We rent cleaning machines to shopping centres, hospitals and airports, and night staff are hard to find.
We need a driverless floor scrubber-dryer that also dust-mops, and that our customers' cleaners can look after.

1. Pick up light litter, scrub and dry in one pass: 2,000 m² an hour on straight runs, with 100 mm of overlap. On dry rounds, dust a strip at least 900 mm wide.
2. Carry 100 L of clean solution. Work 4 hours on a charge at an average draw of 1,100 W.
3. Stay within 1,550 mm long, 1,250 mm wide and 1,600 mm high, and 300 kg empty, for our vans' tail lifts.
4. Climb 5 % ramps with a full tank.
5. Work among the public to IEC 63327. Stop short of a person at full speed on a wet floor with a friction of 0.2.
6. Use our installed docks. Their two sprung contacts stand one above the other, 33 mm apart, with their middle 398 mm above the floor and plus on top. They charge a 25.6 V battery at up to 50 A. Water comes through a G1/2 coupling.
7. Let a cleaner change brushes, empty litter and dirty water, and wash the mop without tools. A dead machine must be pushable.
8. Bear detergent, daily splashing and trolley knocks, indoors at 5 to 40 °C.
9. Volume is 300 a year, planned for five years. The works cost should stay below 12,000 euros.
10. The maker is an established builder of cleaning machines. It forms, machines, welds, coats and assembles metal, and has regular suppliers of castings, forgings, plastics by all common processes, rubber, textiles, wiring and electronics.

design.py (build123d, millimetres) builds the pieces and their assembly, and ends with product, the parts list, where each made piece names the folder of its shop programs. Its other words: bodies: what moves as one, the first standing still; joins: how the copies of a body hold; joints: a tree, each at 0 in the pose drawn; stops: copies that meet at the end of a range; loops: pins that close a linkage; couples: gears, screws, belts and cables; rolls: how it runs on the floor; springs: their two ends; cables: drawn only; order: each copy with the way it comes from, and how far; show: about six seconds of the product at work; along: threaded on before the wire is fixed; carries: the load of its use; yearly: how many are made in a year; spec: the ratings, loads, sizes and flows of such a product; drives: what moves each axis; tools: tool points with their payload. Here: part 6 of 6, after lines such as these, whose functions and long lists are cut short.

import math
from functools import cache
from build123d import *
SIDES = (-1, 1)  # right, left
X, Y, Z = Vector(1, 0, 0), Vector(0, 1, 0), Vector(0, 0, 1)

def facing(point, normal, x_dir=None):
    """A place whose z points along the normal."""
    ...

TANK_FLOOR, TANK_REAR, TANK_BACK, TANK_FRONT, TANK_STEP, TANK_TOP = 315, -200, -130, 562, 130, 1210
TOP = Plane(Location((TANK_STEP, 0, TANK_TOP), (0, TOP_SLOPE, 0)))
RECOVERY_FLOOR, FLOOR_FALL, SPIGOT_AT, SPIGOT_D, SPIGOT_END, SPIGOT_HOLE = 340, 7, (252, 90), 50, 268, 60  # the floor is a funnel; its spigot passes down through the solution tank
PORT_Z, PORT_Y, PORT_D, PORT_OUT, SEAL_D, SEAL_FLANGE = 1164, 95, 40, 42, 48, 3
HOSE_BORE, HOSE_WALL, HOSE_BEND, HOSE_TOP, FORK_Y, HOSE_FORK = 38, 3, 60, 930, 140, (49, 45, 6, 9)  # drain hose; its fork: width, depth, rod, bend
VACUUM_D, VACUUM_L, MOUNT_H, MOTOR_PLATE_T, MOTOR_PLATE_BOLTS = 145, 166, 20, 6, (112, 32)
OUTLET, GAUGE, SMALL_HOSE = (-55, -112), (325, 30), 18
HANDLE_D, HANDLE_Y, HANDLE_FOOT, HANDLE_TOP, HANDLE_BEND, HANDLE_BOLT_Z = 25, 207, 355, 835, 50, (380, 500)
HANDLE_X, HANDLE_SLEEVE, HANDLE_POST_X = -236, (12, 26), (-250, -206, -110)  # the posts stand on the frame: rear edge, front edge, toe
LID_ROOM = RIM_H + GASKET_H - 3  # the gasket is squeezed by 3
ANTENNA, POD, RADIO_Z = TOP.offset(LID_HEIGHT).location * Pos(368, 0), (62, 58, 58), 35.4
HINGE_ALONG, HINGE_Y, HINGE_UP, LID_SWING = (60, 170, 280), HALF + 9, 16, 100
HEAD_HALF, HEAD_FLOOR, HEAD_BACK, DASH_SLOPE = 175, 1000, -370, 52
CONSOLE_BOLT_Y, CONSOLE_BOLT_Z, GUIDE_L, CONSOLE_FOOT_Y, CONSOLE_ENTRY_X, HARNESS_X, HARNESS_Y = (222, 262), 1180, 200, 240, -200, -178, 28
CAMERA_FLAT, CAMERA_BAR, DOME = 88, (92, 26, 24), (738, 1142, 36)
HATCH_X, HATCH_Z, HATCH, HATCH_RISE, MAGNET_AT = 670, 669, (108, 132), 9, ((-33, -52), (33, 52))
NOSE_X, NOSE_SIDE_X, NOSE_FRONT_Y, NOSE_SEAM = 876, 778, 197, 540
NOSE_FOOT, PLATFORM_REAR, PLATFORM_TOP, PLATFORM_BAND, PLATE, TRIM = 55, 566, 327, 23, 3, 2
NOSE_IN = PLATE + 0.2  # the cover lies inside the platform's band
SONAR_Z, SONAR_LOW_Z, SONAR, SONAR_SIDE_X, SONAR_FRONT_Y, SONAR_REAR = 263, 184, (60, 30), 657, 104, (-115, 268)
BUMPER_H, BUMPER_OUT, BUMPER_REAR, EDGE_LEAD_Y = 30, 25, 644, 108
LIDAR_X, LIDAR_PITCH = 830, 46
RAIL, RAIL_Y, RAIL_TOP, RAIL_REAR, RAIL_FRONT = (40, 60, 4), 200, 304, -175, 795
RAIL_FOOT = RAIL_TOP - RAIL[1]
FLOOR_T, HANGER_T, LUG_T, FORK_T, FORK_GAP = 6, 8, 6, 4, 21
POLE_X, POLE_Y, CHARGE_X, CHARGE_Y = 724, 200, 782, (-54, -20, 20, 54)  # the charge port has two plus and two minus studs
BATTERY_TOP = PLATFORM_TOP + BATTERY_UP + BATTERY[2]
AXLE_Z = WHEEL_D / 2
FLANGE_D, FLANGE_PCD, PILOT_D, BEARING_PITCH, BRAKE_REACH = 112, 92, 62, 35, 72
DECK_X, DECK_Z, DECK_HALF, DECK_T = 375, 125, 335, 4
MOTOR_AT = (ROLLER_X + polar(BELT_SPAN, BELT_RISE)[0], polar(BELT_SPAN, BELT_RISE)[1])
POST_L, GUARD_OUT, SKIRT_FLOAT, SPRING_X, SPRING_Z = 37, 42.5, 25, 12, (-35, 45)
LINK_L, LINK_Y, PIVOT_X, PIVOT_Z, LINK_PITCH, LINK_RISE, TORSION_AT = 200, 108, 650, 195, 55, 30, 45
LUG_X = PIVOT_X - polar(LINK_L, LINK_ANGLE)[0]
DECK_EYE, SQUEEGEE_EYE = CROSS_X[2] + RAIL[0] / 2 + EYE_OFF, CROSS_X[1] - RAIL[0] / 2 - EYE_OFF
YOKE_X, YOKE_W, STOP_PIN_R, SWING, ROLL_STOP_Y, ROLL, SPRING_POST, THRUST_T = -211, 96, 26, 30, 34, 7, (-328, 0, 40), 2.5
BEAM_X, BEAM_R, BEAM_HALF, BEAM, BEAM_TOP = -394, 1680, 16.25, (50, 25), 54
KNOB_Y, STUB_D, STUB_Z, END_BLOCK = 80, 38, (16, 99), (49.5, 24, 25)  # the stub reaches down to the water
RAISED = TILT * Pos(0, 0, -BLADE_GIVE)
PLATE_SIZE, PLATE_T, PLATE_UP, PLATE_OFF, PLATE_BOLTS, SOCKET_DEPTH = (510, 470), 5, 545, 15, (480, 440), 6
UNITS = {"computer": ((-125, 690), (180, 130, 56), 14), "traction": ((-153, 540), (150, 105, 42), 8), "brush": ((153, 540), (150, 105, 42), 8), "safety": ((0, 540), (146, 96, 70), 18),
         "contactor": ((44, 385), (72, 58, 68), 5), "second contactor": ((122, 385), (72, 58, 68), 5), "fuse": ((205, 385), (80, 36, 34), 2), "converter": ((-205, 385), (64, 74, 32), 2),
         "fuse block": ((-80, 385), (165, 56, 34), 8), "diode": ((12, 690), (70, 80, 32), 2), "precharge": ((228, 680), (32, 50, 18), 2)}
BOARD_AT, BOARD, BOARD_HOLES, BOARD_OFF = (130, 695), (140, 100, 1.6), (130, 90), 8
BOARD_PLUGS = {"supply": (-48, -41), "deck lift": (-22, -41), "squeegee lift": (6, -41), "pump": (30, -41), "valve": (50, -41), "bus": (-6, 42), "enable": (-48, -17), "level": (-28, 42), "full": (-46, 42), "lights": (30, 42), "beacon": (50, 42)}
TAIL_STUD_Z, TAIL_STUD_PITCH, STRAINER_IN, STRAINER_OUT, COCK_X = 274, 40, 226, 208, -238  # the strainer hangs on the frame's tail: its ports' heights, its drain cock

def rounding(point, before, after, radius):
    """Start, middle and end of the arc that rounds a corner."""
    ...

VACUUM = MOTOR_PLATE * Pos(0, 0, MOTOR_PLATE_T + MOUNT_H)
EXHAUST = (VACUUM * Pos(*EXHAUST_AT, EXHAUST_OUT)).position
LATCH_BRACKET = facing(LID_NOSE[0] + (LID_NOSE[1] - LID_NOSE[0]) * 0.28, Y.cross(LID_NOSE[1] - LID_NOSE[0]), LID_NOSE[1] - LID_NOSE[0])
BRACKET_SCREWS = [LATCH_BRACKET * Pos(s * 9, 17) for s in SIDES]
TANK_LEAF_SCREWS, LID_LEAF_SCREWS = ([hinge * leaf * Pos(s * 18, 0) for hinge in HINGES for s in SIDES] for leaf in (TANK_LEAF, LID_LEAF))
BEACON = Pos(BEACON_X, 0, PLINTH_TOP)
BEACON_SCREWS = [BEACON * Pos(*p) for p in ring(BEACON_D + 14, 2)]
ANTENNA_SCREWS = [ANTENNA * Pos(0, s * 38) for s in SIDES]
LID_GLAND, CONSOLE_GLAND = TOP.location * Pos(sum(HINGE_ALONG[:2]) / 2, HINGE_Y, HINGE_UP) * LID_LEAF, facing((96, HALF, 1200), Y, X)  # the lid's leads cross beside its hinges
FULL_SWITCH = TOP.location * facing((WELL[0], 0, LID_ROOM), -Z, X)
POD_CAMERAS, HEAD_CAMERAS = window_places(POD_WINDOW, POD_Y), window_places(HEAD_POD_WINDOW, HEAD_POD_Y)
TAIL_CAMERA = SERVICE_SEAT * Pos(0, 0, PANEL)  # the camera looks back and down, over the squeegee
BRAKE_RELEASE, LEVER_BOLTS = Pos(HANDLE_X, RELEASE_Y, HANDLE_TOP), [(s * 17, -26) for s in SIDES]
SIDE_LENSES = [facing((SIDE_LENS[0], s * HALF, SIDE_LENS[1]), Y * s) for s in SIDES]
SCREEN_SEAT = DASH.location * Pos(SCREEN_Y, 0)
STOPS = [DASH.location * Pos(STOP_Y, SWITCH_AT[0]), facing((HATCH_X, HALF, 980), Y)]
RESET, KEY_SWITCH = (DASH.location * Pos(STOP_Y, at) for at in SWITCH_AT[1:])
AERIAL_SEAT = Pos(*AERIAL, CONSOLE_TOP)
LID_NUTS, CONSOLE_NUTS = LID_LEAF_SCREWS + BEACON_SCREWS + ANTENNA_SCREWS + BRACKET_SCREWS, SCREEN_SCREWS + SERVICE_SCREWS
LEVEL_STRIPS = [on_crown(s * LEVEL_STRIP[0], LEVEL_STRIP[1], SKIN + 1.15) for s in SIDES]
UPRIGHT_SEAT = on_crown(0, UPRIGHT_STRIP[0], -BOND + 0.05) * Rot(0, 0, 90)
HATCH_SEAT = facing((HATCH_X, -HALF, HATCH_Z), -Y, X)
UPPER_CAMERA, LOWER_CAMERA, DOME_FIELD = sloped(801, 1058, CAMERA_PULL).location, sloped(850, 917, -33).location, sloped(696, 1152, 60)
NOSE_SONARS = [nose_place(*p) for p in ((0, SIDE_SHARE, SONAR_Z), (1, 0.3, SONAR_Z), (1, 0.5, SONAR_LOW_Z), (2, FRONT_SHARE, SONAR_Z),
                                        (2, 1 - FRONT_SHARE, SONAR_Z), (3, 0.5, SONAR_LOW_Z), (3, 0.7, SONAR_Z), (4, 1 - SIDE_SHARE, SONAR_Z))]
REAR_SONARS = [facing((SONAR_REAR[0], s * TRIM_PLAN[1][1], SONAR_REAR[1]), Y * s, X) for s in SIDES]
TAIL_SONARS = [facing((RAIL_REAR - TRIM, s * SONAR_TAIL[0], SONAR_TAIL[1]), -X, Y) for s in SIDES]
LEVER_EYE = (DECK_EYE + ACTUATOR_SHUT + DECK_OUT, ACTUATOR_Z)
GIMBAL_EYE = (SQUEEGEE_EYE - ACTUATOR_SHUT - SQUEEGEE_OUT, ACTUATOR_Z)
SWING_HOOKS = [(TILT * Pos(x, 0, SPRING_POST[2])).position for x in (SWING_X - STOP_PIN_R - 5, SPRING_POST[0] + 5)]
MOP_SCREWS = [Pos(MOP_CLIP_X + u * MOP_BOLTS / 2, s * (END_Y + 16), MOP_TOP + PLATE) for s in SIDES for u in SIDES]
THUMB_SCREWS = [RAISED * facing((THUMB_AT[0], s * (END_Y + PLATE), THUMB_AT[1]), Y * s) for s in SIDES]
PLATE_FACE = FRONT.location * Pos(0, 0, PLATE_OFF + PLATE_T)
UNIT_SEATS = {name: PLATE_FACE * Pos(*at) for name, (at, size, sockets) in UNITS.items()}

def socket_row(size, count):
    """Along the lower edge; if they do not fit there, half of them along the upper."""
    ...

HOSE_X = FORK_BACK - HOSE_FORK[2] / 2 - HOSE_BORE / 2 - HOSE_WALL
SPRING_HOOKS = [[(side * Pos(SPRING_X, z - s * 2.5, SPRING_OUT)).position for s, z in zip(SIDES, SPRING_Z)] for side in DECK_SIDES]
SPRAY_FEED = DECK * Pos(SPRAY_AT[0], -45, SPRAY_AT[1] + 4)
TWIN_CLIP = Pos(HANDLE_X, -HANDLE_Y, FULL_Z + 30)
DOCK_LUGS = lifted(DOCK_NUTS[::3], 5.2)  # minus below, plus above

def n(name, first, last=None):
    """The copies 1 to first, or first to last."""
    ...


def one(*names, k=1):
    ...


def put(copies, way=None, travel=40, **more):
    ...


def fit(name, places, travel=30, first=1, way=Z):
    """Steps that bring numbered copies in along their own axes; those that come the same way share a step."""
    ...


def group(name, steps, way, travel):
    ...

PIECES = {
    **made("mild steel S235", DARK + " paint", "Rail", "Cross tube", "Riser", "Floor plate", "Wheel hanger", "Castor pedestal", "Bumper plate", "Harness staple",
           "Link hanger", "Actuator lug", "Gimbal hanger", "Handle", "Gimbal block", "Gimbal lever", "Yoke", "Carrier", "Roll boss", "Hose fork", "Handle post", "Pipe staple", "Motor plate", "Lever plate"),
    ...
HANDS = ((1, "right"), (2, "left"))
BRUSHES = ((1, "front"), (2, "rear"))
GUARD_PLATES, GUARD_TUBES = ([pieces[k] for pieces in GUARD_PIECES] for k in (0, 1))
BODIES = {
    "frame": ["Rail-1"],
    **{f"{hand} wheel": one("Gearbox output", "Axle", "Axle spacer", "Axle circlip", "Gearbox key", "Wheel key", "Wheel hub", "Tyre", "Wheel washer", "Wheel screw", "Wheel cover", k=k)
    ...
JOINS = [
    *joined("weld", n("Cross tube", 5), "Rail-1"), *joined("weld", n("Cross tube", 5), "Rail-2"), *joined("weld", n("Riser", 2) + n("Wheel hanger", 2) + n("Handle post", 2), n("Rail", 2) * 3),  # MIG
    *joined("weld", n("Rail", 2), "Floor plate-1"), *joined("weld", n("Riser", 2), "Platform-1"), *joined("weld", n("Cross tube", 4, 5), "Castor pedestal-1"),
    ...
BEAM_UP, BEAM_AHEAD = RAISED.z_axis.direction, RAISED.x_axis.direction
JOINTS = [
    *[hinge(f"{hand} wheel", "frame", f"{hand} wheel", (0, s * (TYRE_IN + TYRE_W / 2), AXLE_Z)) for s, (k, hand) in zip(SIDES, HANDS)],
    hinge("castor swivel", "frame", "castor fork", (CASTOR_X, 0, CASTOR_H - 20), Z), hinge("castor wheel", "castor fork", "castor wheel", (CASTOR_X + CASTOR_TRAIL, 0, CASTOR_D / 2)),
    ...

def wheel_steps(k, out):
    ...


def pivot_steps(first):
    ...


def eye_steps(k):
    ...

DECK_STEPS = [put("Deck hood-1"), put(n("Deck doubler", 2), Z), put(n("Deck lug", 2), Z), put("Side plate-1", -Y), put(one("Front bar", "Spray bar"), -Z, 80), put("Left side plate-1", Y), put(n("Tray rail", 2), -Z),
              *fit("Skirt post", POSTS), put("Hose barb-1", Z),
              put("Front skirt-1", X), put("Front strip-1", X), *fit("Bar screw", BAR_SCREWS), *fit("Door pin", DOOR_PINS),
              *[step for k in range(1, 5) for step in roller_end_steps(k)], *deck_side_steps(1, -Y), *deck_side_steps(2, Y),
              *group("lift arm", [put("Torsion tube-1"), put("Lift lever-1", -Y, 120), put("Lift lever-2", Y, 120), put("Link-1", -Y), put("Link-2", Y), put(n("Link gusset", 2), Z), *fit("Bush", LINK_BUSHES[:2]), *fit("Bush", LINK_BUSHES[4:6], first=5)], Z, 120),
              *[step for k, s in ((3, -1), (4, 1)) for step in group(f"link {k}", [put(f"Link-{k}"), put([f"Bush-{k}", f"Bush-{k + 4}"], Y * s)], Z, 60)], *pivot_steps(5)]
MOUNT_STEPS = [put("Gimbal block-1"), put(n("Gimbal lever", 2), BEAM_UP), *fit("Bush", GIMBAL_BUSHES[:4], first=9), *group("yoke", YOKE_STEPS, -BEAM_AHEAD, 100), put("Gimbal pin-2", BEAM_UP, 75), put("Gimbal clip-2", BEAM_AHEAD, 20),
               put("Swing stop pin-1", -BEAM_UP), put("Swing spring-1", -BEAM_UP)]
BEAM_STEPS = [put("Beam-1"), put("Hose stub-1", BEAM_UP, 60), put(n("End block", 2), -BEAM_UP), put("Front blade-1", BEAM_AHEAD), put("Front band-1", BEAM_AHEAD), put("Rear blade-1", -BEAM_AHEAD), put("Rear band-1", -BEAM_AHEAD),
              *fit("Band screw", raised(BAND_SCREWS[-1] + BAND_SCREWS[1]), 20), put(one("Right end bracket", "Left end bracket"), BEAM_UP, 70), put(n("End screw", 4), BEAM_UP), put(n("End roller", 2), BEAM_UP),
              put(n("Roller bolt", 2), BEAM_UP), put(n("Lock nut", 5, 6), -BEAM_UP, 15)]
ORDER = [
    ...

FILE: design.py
    *fit("Sonar", NOSE_SONARS[1:-1] + TAIL_SONARS), *fit("Side sonar", [NOSE_SONARS[0], NOSE_SONARS[-1], *REAR_SONARS]),
    *group("deck", DECK_STEPS, -Z, 260), *pivot_steps(1), *eye_steps(3),
    *group("mount", MOUNT_STEPS, -Z, 200), put("Gimbal pin-1", -Y, 75), put("Gimbal clip-1", -Z, 20), *eye_steps(4), *wheel_steps(1, -Y), *wheel_steps(2, Y),
    *group("squeegee", BEAM_STEPS, -BEAM_AHEAD, 120), put(n("Star knob", 2), BEAM_UP),
    *group("mop", [put("Mop board-1"), *[put(one("Hook tape", "Loop tape", k=k), -Z) for k in (1, 2)], put("Mop pad-1", -Z), put(n("Mop clip", 2), Z), *fit("Clinch nut", THUMB_SCREWS, 10, 1, -Z), *fit("Mop screw", MOP_SCREWS)], -Z, 60),
    *fit("Thumb screw", THUMB_SCREWS, first=2), *group("tray", [put("Debris tray-1"), put("Tray front-1", Y), put("Tray handle-1", Y)], Y, 740), put("Thumb screw-1", Y),
    *group("lid", [put("Lid-1"), *fit("Rivet nut", LID_NUTS), put("Beacon-1", Z), *group("antenna", [put("Antenna pod-1"), put("Antenna-1", -TOP.z_dir, 60)], TOP.z_dir, 40),
                   put("Latch bracket-1", LATCH_BRACKET.z_axis.direction), *fit("Lid screw", BEACON_SCREWS + ANTENNA_SCREWS + BRACKET_SCREWS, first=13), put("Full switch-1", -TOP.z_dir), *fit("Loom grommet", [LID_GLAND], first=2)], Z, 180),
    *[put(one("Tank leaf", "Lid leaf", k=k), Y) for k in (1, 2, 3)], *fit("Lid screw", TANK_LEAF_SCREWS + LID_LEAF_SCREWS),
    put(one("Latch anchor", "Latch strap"), path=[[0, 0, -6], [0, -60, 0]]), put(n("Latch screw", 2), -Y, 60),
]


# ---- Cables and hoses. Their plugs, ties and hose clips are not drawn

SIGNAL_X, DUCT_Z, POWER_X, POWER_Z, REAR_RISER_X = 583.5, 234, 597.5, 221, -212  # the motors' leads have a row of their own
NOSE_Z, NOSE_RISER_X = 314, 806  # leads to the nose run forward under the platform
SUCTION_X = HANDLE_X - 42  # the suction hose passes behind the handle
RED = "red rubber"


def cable(d, *runs, finish="black rubber"):
    """Each run is a list of corners on the frame, or (body, corners); between two runs the cable hangs free. Bends are over three diameters."""
    through = []
    for body, corners in (run if isinstance(run, tuple) else ("frame", run) for run in runs):
        points = [Vector(c) for c in corners]
        ways = [(b - a).normalized() for a, b in zip(points, points[1:])]
        through.append((body, points[0], ways[0]))
        for point, before, after in zip(points[1:], ways, ways[1:]):
            start, middle, end = rounding(point, before, after, 3.3 * d)
            through += [(body, start, before), (body, end, after)]
        through.append((body, points[-1], ways[-1]))
    return {"d": d, "finish": finish, "through": [[body, list(point), list(way)] for body, point, way in through]}


def terminal(unit, k, reach=110):
    """A socket on a module or on the board, and a corner that far from the plate."""
    if unit == "board":
        seat, floor = PLATE_FACE * Pos(*BOARD_AT) * Pos(*BOARD_PLUGS[k]), BOARD_OFF + BOARD[2]
    else:
        seat, floor = UNIT_SEATS[unit] * Pos(*socket_row(*UNITS[unit][1:])[k]), UNITS[unit][1][2] - SOCKET_DEPTH
    return [(seat * Pos(0, 0, z)).position for z in (floor, reach)]


def jumper(d, a, b, reach, **more):
    return cable(d, terminal(*a, reach) + terminal(*b, reach)[::-1], **more)


def riser(lane, low=DUCT_Z):
    """Aft over the battery, down behind it and through the platform, in a lane of its own."""
    over, y = BATTERY_TOP + 30, lane if low == POWER_Z else lane - math.copysign(70, lane)
    top = [(760, y, over), (POWER_X, y, over)]
    if low == POWER_Z:
        return [*top, (POWER_X, lane, low)]
    foot = [(SIGNAL_X, lane, low + 41), (SIGNAL_X - 41, lane, low)] if low == DUCT_Z else [(SIGNAL_X, lane, low)]
    return [*top, (POWER_X, y, 595), (SIGNAL_X, y, 560), (SIGNAL_X, lane, 420), *foot]


def trunk(start, lane, low=DUCT_Z):
    return terminal(*start, 150) + riser(lane, low)


def to_console(lane, aside, low=DUCT_Z, back=0):
    """Aft under the frame, and up the tank's back into the console."""
    x, y, turn = REAR_RISER_X - back, HARNESS_Y + aside, 270 + 0.4 * abs(lane)
    return [(x, lane, low), (x, lane, turn), (x, y, turn + abs(lane - y)), (x, y, 680), (HARNESS_X + 6 - back, y, 790), (HARNESS_X + 6 - back, y, 1080)]


def console_lead(start, name, aside, back=0):
    return trunk(start, LANES[name]) + to_console(LANES[name], aside, back=back)


def to_lever(run, k):
    """Leaves the way to the console under the push handle's bar, and enters the brake lever from below."""
    (x, y, z), end = run[-3], (BRAKE_RELEASE * Pos(6 - 8 * k, 8 * k - 8, -50)).position
    return run[:-3] + [(x, y, z - 40), (end.X, y, z), (end.X, end.Y, end.Z - 20), end]


def over_pipe(start, lane, inner):
    """Inward over the drain pipe, and down again ahead of the rear cross tube."""
    return trunk(start, lane, POWER_Z) + [(70, lane, POWER_Z), (30, lane, 268), (-60, inner, 268), (-100, inner, DUCT_Z)]


def to_hood(start, y, end):
    """With a hanging loop, so that the hood can be drawn off and unplugged."""
    return [*terminal(*start, 100), (715, y, BATTERY_TOP + 70), (770, y, BATTERY_TOP + 70), *end]


def behind(place, depth, reach=20, u=0):
    """A corner behind a fitting, and its plug."""
    return [(place * Pos(u, 0, -depth - z)).position for z in (reach, 0)]


def hub(u, reach=30):
    """A plug on the back of the screen, which is the console's hub."""
    return behind(SCREEN_SEAT, 32, reach, u)[::-1]


def pole(side, z):
    return [(POLE_X, side * POLE_Y, BATTERY_TOP + 14), (POLE_X, side * POLE_Y, z)]


def charge_stud(k, z):
    """A corner above a stud of the battery's charge port, and the stud."""
    return [(CHARGE_X, CHARGE_Y[k], z), (CHARGE_X, CHARGE_Y[k], BATTERY_TOP + 14)]


def from_dock(lug, y, z):
    """Out of a strip's lug, and up in front of the battery."""
    start = (lug * Pos(-20.5, 0, 3.3)).position
    return [start, (start.X, y, start.Z), (NOSE_RISER_X, y, start.Z), (NOSE_RISER_X, y, z)]


def sonar_chain(side):
    nose = NOSE_SONARS[3::-1] if side < 0 else NOSE_SONARS[4:]
    flank_sonar, tail, under_frame = REAR_SONARS[side > 0], TAIL_SONARS[side > 0], RAIL_FOOT - 4
    along_rail = [(x, side * y, z) for x, y, z in ((SONAR_SIDE_X - 12, 245, 285), (SONAR_REAR[0] + 70, 245, 285))]
    return [cable(4, trunk(("computer", 1 if side < 0 else 9), 116 * side, NOSE_Z) + [(NOSE_RISER_X, 116 * side, z) for z in (NOSE_Z, SONAR_Z)] + behind(nose[0], 20, 49, 12 * side)[1:]),
            *[cable(4, behind(a, 20, 16, -12 * side)[::-1] + behind(b, 20, 16, 12 * side)) for a, b in zip(nose, nose[1:])],
            cable(4, behind(nose[-1], 20, 16, -12 * side)[::-1] + along_rail + behind(flank_sonar, 20, 22, 12)),
            cable(4, behind(flank_sonar, 20, 30, -12)[::-1] + [(SONAR_REAR[0] - 12, side * 237, under_frame), (SONAR_REAR[0] - 12, side * 94, under_frame), *behind(tail, 20, 30)])]


def in_lid(start, aside, end):
    """Out of the console beside the hinges, in a free loop, and in between the lid's skins."""
    gland, inside = CONSOLE_GLAND.position + X * aside, LID_GLAND * Pos(aside, 0)
    run = [(-110, 150, 1085 + aside), (-40, 160, 1150 + aside), (10, 190 - aside, gland.Z), (gland.X, 190 - aside, gland.Z), gland + Y * 25]
    between_skins = TOP.from_local_coords((TOP.to_local_coords(inside.position).X, 235, LID_ROOM + 18))
    return start + run, ("lid", [(inside * Pos(0, 0, z)).position for z in (30, -14)] + [between_skins, *end])


LANES = {"aerial": -133.5, "full": -138.7, "beacon": -143.4, "screen": -150.6, "stop": -158.3, "key": -163.5, "reset": -168.2, "release": -172.9,
         "deck lift": 134, "level": 140, "valve": 145.5, "left encoder": 151.5,
         "pump": -134, "squeegee lift": -140.2, "right wheel": -151, "right encoder": -161.2, "front brush": -170.4, "left wheel": 146, "vacuum": 158.7, "rear brush": 170.4}  # y, side by side in the staples
FRONT_MOTOR_X, REAR_MOTOR_X, MOTOR_Z = DECK_X + MOTOR_AT[0] + 40, DECK_X - MOTOR_AT[0] - 40, DECK_Z + MOTOR_AT[1]
SPRAY_X, SPRAY_Y, SPRAY_Z = (SPRAY_FEED * Pos(0, 0, 26)).position
CABLES = [
    # supply
    cable(10, pole(1, 696) + terminal("fuse", 0)[:1], finish=RED), cable(10, pole(-1, 690) + terminal("fuse block", 0, 80)[::-1]),
    jumper(10, ("fuse", 1), ("fuse block", 7), 175, finish=RED), jumper(10, ("fuse block", 6), ("contactor", 2), 115, finish=RED), jumper(10, ("contactor", 3), ("second contactor", 3), 100, finish=RED),
    jumper(10, ("second contactor", 0), ("traction", 6), 125, finish=RED), jumper(10, ("second contactor", 4), ("brush", 0), 100, finish=RED), jumper(10, ("fuse block", 1), ("traction", 5), 72), jumper(10, ("fuse block", 5), ("brush", 1), 108),
    jumper(4, ("contactor", 4), ("precharge", 0), 140, finish=RED), jumper(4, ("second contactor", 2), ("precharge", 1), 80, finish=RED),
    jumper(5, ("fuse block", 2), ("converter", 1), 60), jumper(5, ("converter", 0), ("computer", 0), 80), jumper(6, ("fuse block", 4), ("board", "supply"), 104), jumper(4, ("fuse block", 3), ("safety", 0), 84),
    cable(4, [(CHARGE_X, -93.5, BATTERY_TOP), (CHARGE_X, -93.5, BATTERY_TOP + 30), *riser(LANES["key"])[1:], *to_console(LANES["key"], -13.5), *behind(KEY_SWITCH, 45, 30)]),
    # charging
    cable(7, from_dock(DOCK_LUGS[0], 12, 700) + charge_stud(3, 700)), cable(7, from_dock(DOCK_LUGS[1], -12, 860) + terminal("diode", 1, 150)[::-1], finish=RED),
    cable(7, terminal("diode", 0, 135) + charge_stud(1, 800), finish=RED),
    *[cable(7, behind(HATCH_SEAT, 28, 40, u)[::-1] + [(HATCH_X + u + 30, -230, z), *charge_stud(k, z)], finish=finish) for u, z, k, finish in ((14, 880, 0, RED), (-14, 895, 2, "black rubber"))],
    cable(4, terminal("safety", 13, 125) + [(HATCH_X + 30, -215, 910), *behind(HATCH_SEAT * Pos(0, 22), 28, 25)]),
    # stop circuit
    jumper(5, ("safety", 5), ("contactor", 1), 92), jumper(5, ("safety", 6), ("second contactor", 1), 84), jumper(4, ("safety", 4), ("board", "enable"), 96), cable(5, to_hood(("safety", 3), 150, behind(STOPS[1], 46, 30))),
    jumper(4, ("safety", 8), ("traction", 7), 108), jumper(4, ("safety", 9), ("brush", 7), 116), jumper(4, ("safety", 10), ("computer", 11), 90),
    jumper(5, ("safety", 16), ("traction", 0), 98), jumper(5, ("safety", 17), ("traction", 2), 132),
    cable(4, trunk(("safety", 2), EDGE_LEAD_Y, NOSE_Z) + [(x, EDGE_LEAD_Y, z) for x, z in ((NOSE_RISER_X, NOSE_Z), (NOSE_RISER_X, NOSE_FOOT + BUMPER_H / 2), (NOSE_X - NOSE_IN, NOSE_FOOT + BUMPER_H / 2))]),
    cable(5, console_lead(("safety", 1), "stop", -8) + behind(STOPS[0], 46, 30)), cable(4, console_lead(("safety", 11), "reset", -18.5) + behind(RESET, 40, 30)),
    cable(4, to_lever(console_lead(("safety", 12), "release", -14, 12), 0)), cable(5, trunk(("safety", 7), 102.5, NOSE_Z) + [(LIDAR_X, y, NOSE_Z) for y in (102.5, 30)]),
    # Bowden cables from the brakes' levers to the lever on the push handle
    *[cable(5, [(-BRAKE_REACH, 36 * s, AXLE_Z), (-BRAKE_REACH, y, AXLE_Z), (-BRAKE_REACH, y, z), *to_lever(to_console(y, 9 * s, z, 12), (3 + s) // 2)]) for s, y, z in ((-1, -141, POWER_Z), (1, 117, DUCT_Z))],
    # bus
    jumper(4, ("computer", 2), ("traction", 4), 74), jumper(4, ("computer", 8), ("brush", 2), 130), jumper(4, ("computer", 7), ("board", "bus"), 78),
    cable(4, terminal("computer", 13, 165) + [(CHARGE_X, -115, 760), (CHARGE_X, -115, BATTERY_TOP)]),
    # motors
    *[cable(14, trunk(("traction", k), lane, POWER_Z) + [(115, lane, POWER_Z), (115, 85 * s, AXLE_Z), (67, 85 * s, AXLE_Z)]) for k, s, lane in zip((1, 3), SIDES, (LANES["right wheel"], LANES["left wheel"]))],
    *[cable(5, trunk(("safety", k), lane, z) + [(92, lane, z), (92, lane, 184), (92, 12 * s, 184), (92, 12 * s, AXLE_Z), (28, 12 * s, AXLE_Z)])
      for k, s, lane, z in ((14, -1, LANES["right encoder"], POWER_Z), (15, 1, LANES["left encoder"], DUCT_Z))],
    cable(12, trunk(("brush", 3), LANES["front brush"], POWER_Z) + [(x, LANES["front brush"], z) for x, z in ((750, POWER_Z), (750, 140), (705, 140))], ("deck", [(FRONT_MOTOR_X + 5, -205, MOTOR_Z), (FRONT_MOTOR_X, -205, MOTOR_Z)])),
    cable(12, trunk(("brush", 6), LANES["rear brush"], POWER_Z) + [(366, LANES["rear brush"], POWER_Z)], ("deck", [(REAR_MOTOR_X + 90, 205, MOTOR_Z + 28), (REAR_MOTOR_X + 80, 205, MOTOR_Z + 28)])),
    *[cable(5, over_pipe(("brush", k), LANES["vacuum"] + 2.6 * s, 108 + 2.6 * s) + to_console(108 + 2.6 * s, 2.6 * s, back=12) + behind(VACUUM * facing((0, 0, 120 + 8 * s), X), 52, 40), finish=finish)
      for k, s, finish in zip((4, 5), SIDES, ("black rubber", RED))],
    *[cable(6, trunk(("board", plug), lane, z) + [(x - 30 * s, lane, z), (x - 30 * s, 0, DUCT_Z), (x - 6 * s, 0, DUCT_Z)], (body, [(x + 8 * s, 0, DUCT_Z), (x + 14 * s, 0, DUCT_Z)]))
      for plug, body, lane, z, x, s in (("deck lift", "deck actuator", LANES["deck lift"], DUCT_Z, DECK_EYE, 1), ("squeegee lift", "squeegee actuator", LANES["squeegee lift"], POWER_Z, SQUEEGEE_EYE, -1))],
    cable(5, trunk(("board", "pump"), LANES["pump"], POWER_Z) + [(344, LANES["pump"], POWER_Z), (344, -50, 276), (326, -50, 276)]),
    cable(5, trunk(("board", "valve"), LANES["valve"]) + [(315, LANES["valve"], DUCT_Z), (315, LANES["valve"], 278), (315, 117, 278)]),
    # sensors and lamps
    cable(4, trunk(("board", "level"), LANES["level"]) + [(348, LANES["level"], DUCT_Z), (*GAUGE, DUCT_Z + 6), (*GAUGE, TANK_FLOOR - 20)]), *sonar_chain(-1), *sonar_chain(1),
    cable(6, trunk(("computer", 3), -108, NOSE_Z) + [(LIDAR_X, y, NOSE_Z) for y in (-108, -30)]),
    *[cable(4, to_hood(("computer", k), y, behind(place, depth, 30))) for k, y, place, depth in ((4, -30, LOWER_CAMERA, CAMERA_BAR[2]), (5, -36, UPPER_CAMERA, CAMERA_BAR[2]), (6, -42, Pos(DOME[0], 0, DOME[1]), 12))],
    cable(3, to_hood(("board", "lights"), 165, behind(LEVEL_STRIPS[1], 4, u=30))), cable(3, behind(LEVEL_STRIPS[1], 4, u=-30)[::-1] + behind(LEVEL_STRIPS[0], 4, u=30)),
    cable(3, behind(LEVEL_STRIPS[0], 4, u=-30)[::-1] + behind(UPRIGHT_SEAT, 4, u=90)),
    cable(9, console_lead(("computer", 10), "screen", 0) + hub(0, 45)[::-1]), cable(4, hub(30) + behind(TAIL_CAMERA, 26, 25)),
    *[cable(4, hub(88 * s, 16) + behind(place, 26)) for s, place in zip(SIDES, HEAD_CAMERAS)],
    *[cable(4, hub(76 * s) + [(-160, 150 * s, 1080), *behind(place, 26, 164)]) for s, place in zip(SIDES, POD_CAMERAS)],
    *[cable(4, hub(64 * s) + [(-160, 158 * s, 1100), (-30, 158 * s, 1075), *behind(place, 20, 35)]) for s, place in zip(SIDES, SIDE_LENSES)],
    cable(5, console_lead(("computer", 12), "aerial", 17)[:-1] + [(HARNESS_X + 6, HARNESS_Y + 17, 1175), (HARNESS_X + 6, -150, 1175), (-60, -150, 1175), (-8, -185, 1215), *behind(AERIAL_SEAT, 14, 35)]),
    cable(4, *in_lid(console_lead(("board", "beacon"), "beacon", 7.5), -4.2, behind(BEACON, 0, 74))), cable(4, *in_lid(console_lead(("board", "full"), "full", 12), 0, behind(FULL_SWITCH, 10, 15))),
    cable(4, *in_lid(hub(15) + [(-235, 150, 1110)], 4.2, behind(ANTENNA, -RADIO_Z, 52))),
    # solution: outlet, strainer, pump, valve, spray bar. Air: a stretch hose from the squeegee to the recovery tank, the exhaust, and the motor's warm cooling air
    cable(SMALL_HOSE, [(*OUTLET, TANK_FLOOR - 28), (*OUTLET, STRAINER_IN), (RAIL_REAR - TRIM, OUTLET[1], STRAINER_IN)], finish="grey rubber"),
    cable(SMALL_HOSE, [(COCK_X, OUTLET[1], z) for z in (STRAINER_IN + 34, 420)] + [(TWIN_CLIP * Pos(0, (HANDLE_D + SMALL_HOSE) / 2 + 3, z)).position for z in (-70, 50)], finish="grey rubber"),  # the drain hose, stowed above the water
    cable(10, [(RAIL_REAR - TRIM, OUTLET[1], STRAINER_OUT), (228, OUTLET[1], STRAINER_OUT), (228, -114, 278), (268, -114, 278)], finish="grey rubber"),
    cable(10, [(300, -114, 248), (300, -114, 214), (305, 90, 214), (305, 90, 252)], finish="grey rubber"),
    cable(10, [(325, 90, 252), (325, 90, 214), (400, SPRAY_Y, 214), (450, SPRAY_Y, 214)], ("deck", [(SPRAY_X, SPRAY_Y, SPRAY_Z + 10), (SPRAY_X, SPRAY_Y, SPRAY_Z)]), finish="grey rubber"),
    cable(44, ("squeegee", [(RAISED * Pos(BEAM_X, 0, STUB_Z[1] + z)).position for z in (0, 45)]), [(SUCTION_X, -PORT_Y, 700), (SUCTION_X, -PORT_Y, 850), (CONSOLE_ENTRY_X, -PORT_Y, 955), (CONSOLE_ENTRY_X, -PORT_Y, PORT_Z), (TANK_STEP - PORT_OUT, -PORT_Y, PORT_Z)]),
    cable(40, [EXHAUST, (CONSOLE_ENTRY_X, EXHAUST.Y, EXHAUST.Z), (CONSOLE_ENTRY_X, EXHAUST.Y, HEAD_FLOOR - 50)]),
    cable(40, [(VACUUM * Pos(0, 0, VACUUM_L)).position, (CONSOLE_ENTRY_X, PORT_Y, PORT_Z), (CONSOLE_ENTRY_X, PORT_Y, HEAD_FLOOR - 50)]),
]

product = {
    "name": "Driverless floor scrubber-dryer",
    "yearly": 300,
    "pieces": PIECES,
    "bodies": BODIES,
    "joins": JOINS,
    "joints": JOINTS,
    "loops": [*[{"between": [rod, lever], "at": [eye[0], 0, eye[1]], "axis": [0, 1, 0]} for lever, rod, eye in (("lift arm", "deck rod", LEVER_EYE), ("gimbal", "squeegee rod", GIMBAL_EYE))],
              *[{"between": [f"{hand} link", "deck"], "at": [LUG_X, s * (LINK_Y + LUG_T / 2), PIVOT_Z + LINK_PITCH + LINK_RISE], "axis": [0, 1, 0]} for s, (k, hand) in zip(SIDES, HANDS)]],
    "couples": [{"follows": f"{which} rotor", "drive": f"{which} roller", "between": one("Motor pulley", "Roller pulley", k=k), "belt": f"Belt-{k}"} for k, which in BRUSHES],

    "stops": [*[{"joint": f"{hand} skirt", "at": at, "between": [GUARD_PLATES[k - 1], f"Guide screw-{2 * k}"]} for k, hand in HANDS for at in (0, SKIRT_FLOAT)],
              *[{"joint": "squeegee swing", "at": s * SWING, "between": one("Yoke", "Swing stop pin")} for s in SIDES], *[{"joint": "squeegee roll", "at": s * ROLL, "between": one("Carrier", "Roll stop")} for s in SIDES],
              {"joint": "lid", "at": LID_SWING, "between": one("Tank leaf", "Lid leaf")}],
    "springs": [*[{"copy": f"Skirt spring-{k}", "from": ["deck", list(SPRING_HOOKS[k - 1][0])], "to": [f"{hand} guard", list(SPRING_HOOKS[k - 1][1])]} for k, hand in HANDS],
                {"copy": "Swing spring-1", "from": ["gimbal", list(SWING_HOOKS[0])], "to": ["squeegee", list(SWING_HOOKS[1])]}],
    "drives": [*[{"joint": f"{hand} wheel", "by": one("Gearbox", "Gearbox output", k=k), "rated": 43, "peak": 90, "speed": 600, "brake": True} for k, hand in HANDS],
               *[{"joint": f"{which} roller", "by": one("Brush motor", "Brush rotor", k=k), "rated": 3.7, "peak": 7.4, "speed": 6000} for k, which in BRUSHES],
               # the actuators have no brake: their lead screws lock themselves
               *[{"joint": joint, "by": one("Actuator case", "Actuator rod", k=k), "rated": 1500, "peak": 1500, "speed": 6, "brake": True} for k, joint in ((1, "deck lift"), (2, "squeegee lift"))]],
    "tools": [{"on": "Solution tank-1", "at": [170, 0, 450], "payload_kg": 100}],
    "rolls": {"along": [1, 0, 0], "wheels": [["right wheel", "Tyre-1"], ["left wheel", "Tyre-2"], ["castor wheel", "Castor tyre-1"]]},
    "carries": [{"on": ["Solution tank-1"], "newtons": 1000}],
    # Rails: 25.6 V, 150 A from the battery through the main fuse to the fuse block. The key switch closes the battery's remote input, which switches this rail only.
    #   The fuse block has 10 A for converter and board, 2 A for the safety relay; motor supply leads are 25 mm2.
    #   25.6 V switched by two 200 A contactors in series: traction drive (2 x 30 A, 60 A peak) and brush drive (2 x 25 A, 50 A peak, vacuum 30 A). The first closes half a second early, and
    #   charges the drives through the resistor across the second. 25.6 V, 10 A: cleaning board and safety relay.
    #   Charging, 50 A: the socket and, through a diode that keeps them dead, the dock strips feed the battery's own charge port by two 10 mm2 leads each, so the key switches the machine off while it charges.
    #   12 V, 10 A from the converter: computer, and through it lidar, twelve sonars (RS485) and the screen (30 W); 5 V from the USB ports of computer and screen: cameras and radio.
    #   The aerial has a coaxial lead to the computer's modem.
    # Wheel motors and their brakes: traction drive, one 14 mm cable each (3 x 6 mm2 and a pair); encoders: one 5 mm cable each to the safety relay, which passes them on to the drive.
    # Brush motors (12 mm cable, 3 x 4 mm2 and Hall leads) and vacuum motor (two 4 mm2 leads): brush drive.
    # Cleaning board: an H-bridge (3 A) and a potentiometer input for each actuator, which needs no homing; switches for pump (1.3 A), valve, light strips and beacon; inputs for the solution's
    #   level sensor and the recovery tank's full switch, which stops pump and brushes and sends the robot to be emptied. CAN joins it, both drives and the battery to the computer.
    # Stop: both buttons, the safety edge and the lidar's protective field open the safety relay. It drops both contactors, whose mirror contacts it checks through their coil leads,
    #   both drives' safe torque off and the board's enable: the brakes close, the valve shuts; the computer stays on, and is told. Buttons and edge need the reset button.
    #   The relay reads speed and direction from both encoders, and selects the field, measured from the lidar: 2.5 m up to 1.15 m/s, 1 m up to 0.6 m/s, the edge alone up to 0.1 m/s for docking.
    #   2.5 m is 2.15 m for a skid down a 5 % ramp at a friction of 0.2 with 0.15 s of delay, 0.07 m to the bumper, 0.1 m of scanner tolerance and 0.15 m for a foot, rounded up.
    #   With the edge still pressed it allows backward travel only. The robot reverses at 0.1 m/s at most, watched by the tail camera and two sonars.
    #   Interlocks: the lever on the push handle opens both brakes without power, while it is held; its switch, like a plug on the charging socket's pilot contact, holds contactors and safe torque off open until reset.
    "cables": CABLES,
    "order": ORDER,
    "show": [{"move": {"deck lift": -22.5}, "seconds": 1}, {"light": True, "move": {"roll": 700, "front roller": 1800, "rear roller": -1800}, "seconds": 2.5, "steady": True},
             {"move": {"squeegee swing": 20, "squeegee roll": -3.3, "squeegee lift": -1.5, "castor swivel": 180}, "seconds": 0.7},
             {"move": {"squeegee swing": 0, "squeegee roll": 0, "squeegee lift": 0, "castor swivel": 0}, "seconds": 0.6},
             {"move": {"deck lift": 0, "squeegee lift": -20}, "seconds": 1}, {"move": {"roll": 0}, "seconds": 1.2}, {"move": {"squeegee lift": 0}, "seconds": 0.5}],
    "spec": {"grams": 255000, "volts": 25.6, "watts": 1100, "run_hours": 4,
             "flows": [{"of": "water", "bar": 0.07, "in": [*SPIGOT_AT, RECOVERY_FLOOR - 5], "out": [HOSE_X, FORK_Y, HOSE_TOP - 5], "open": {"drain": 90}, "shut": {"drain": 0}, "bore": 30}]},
}
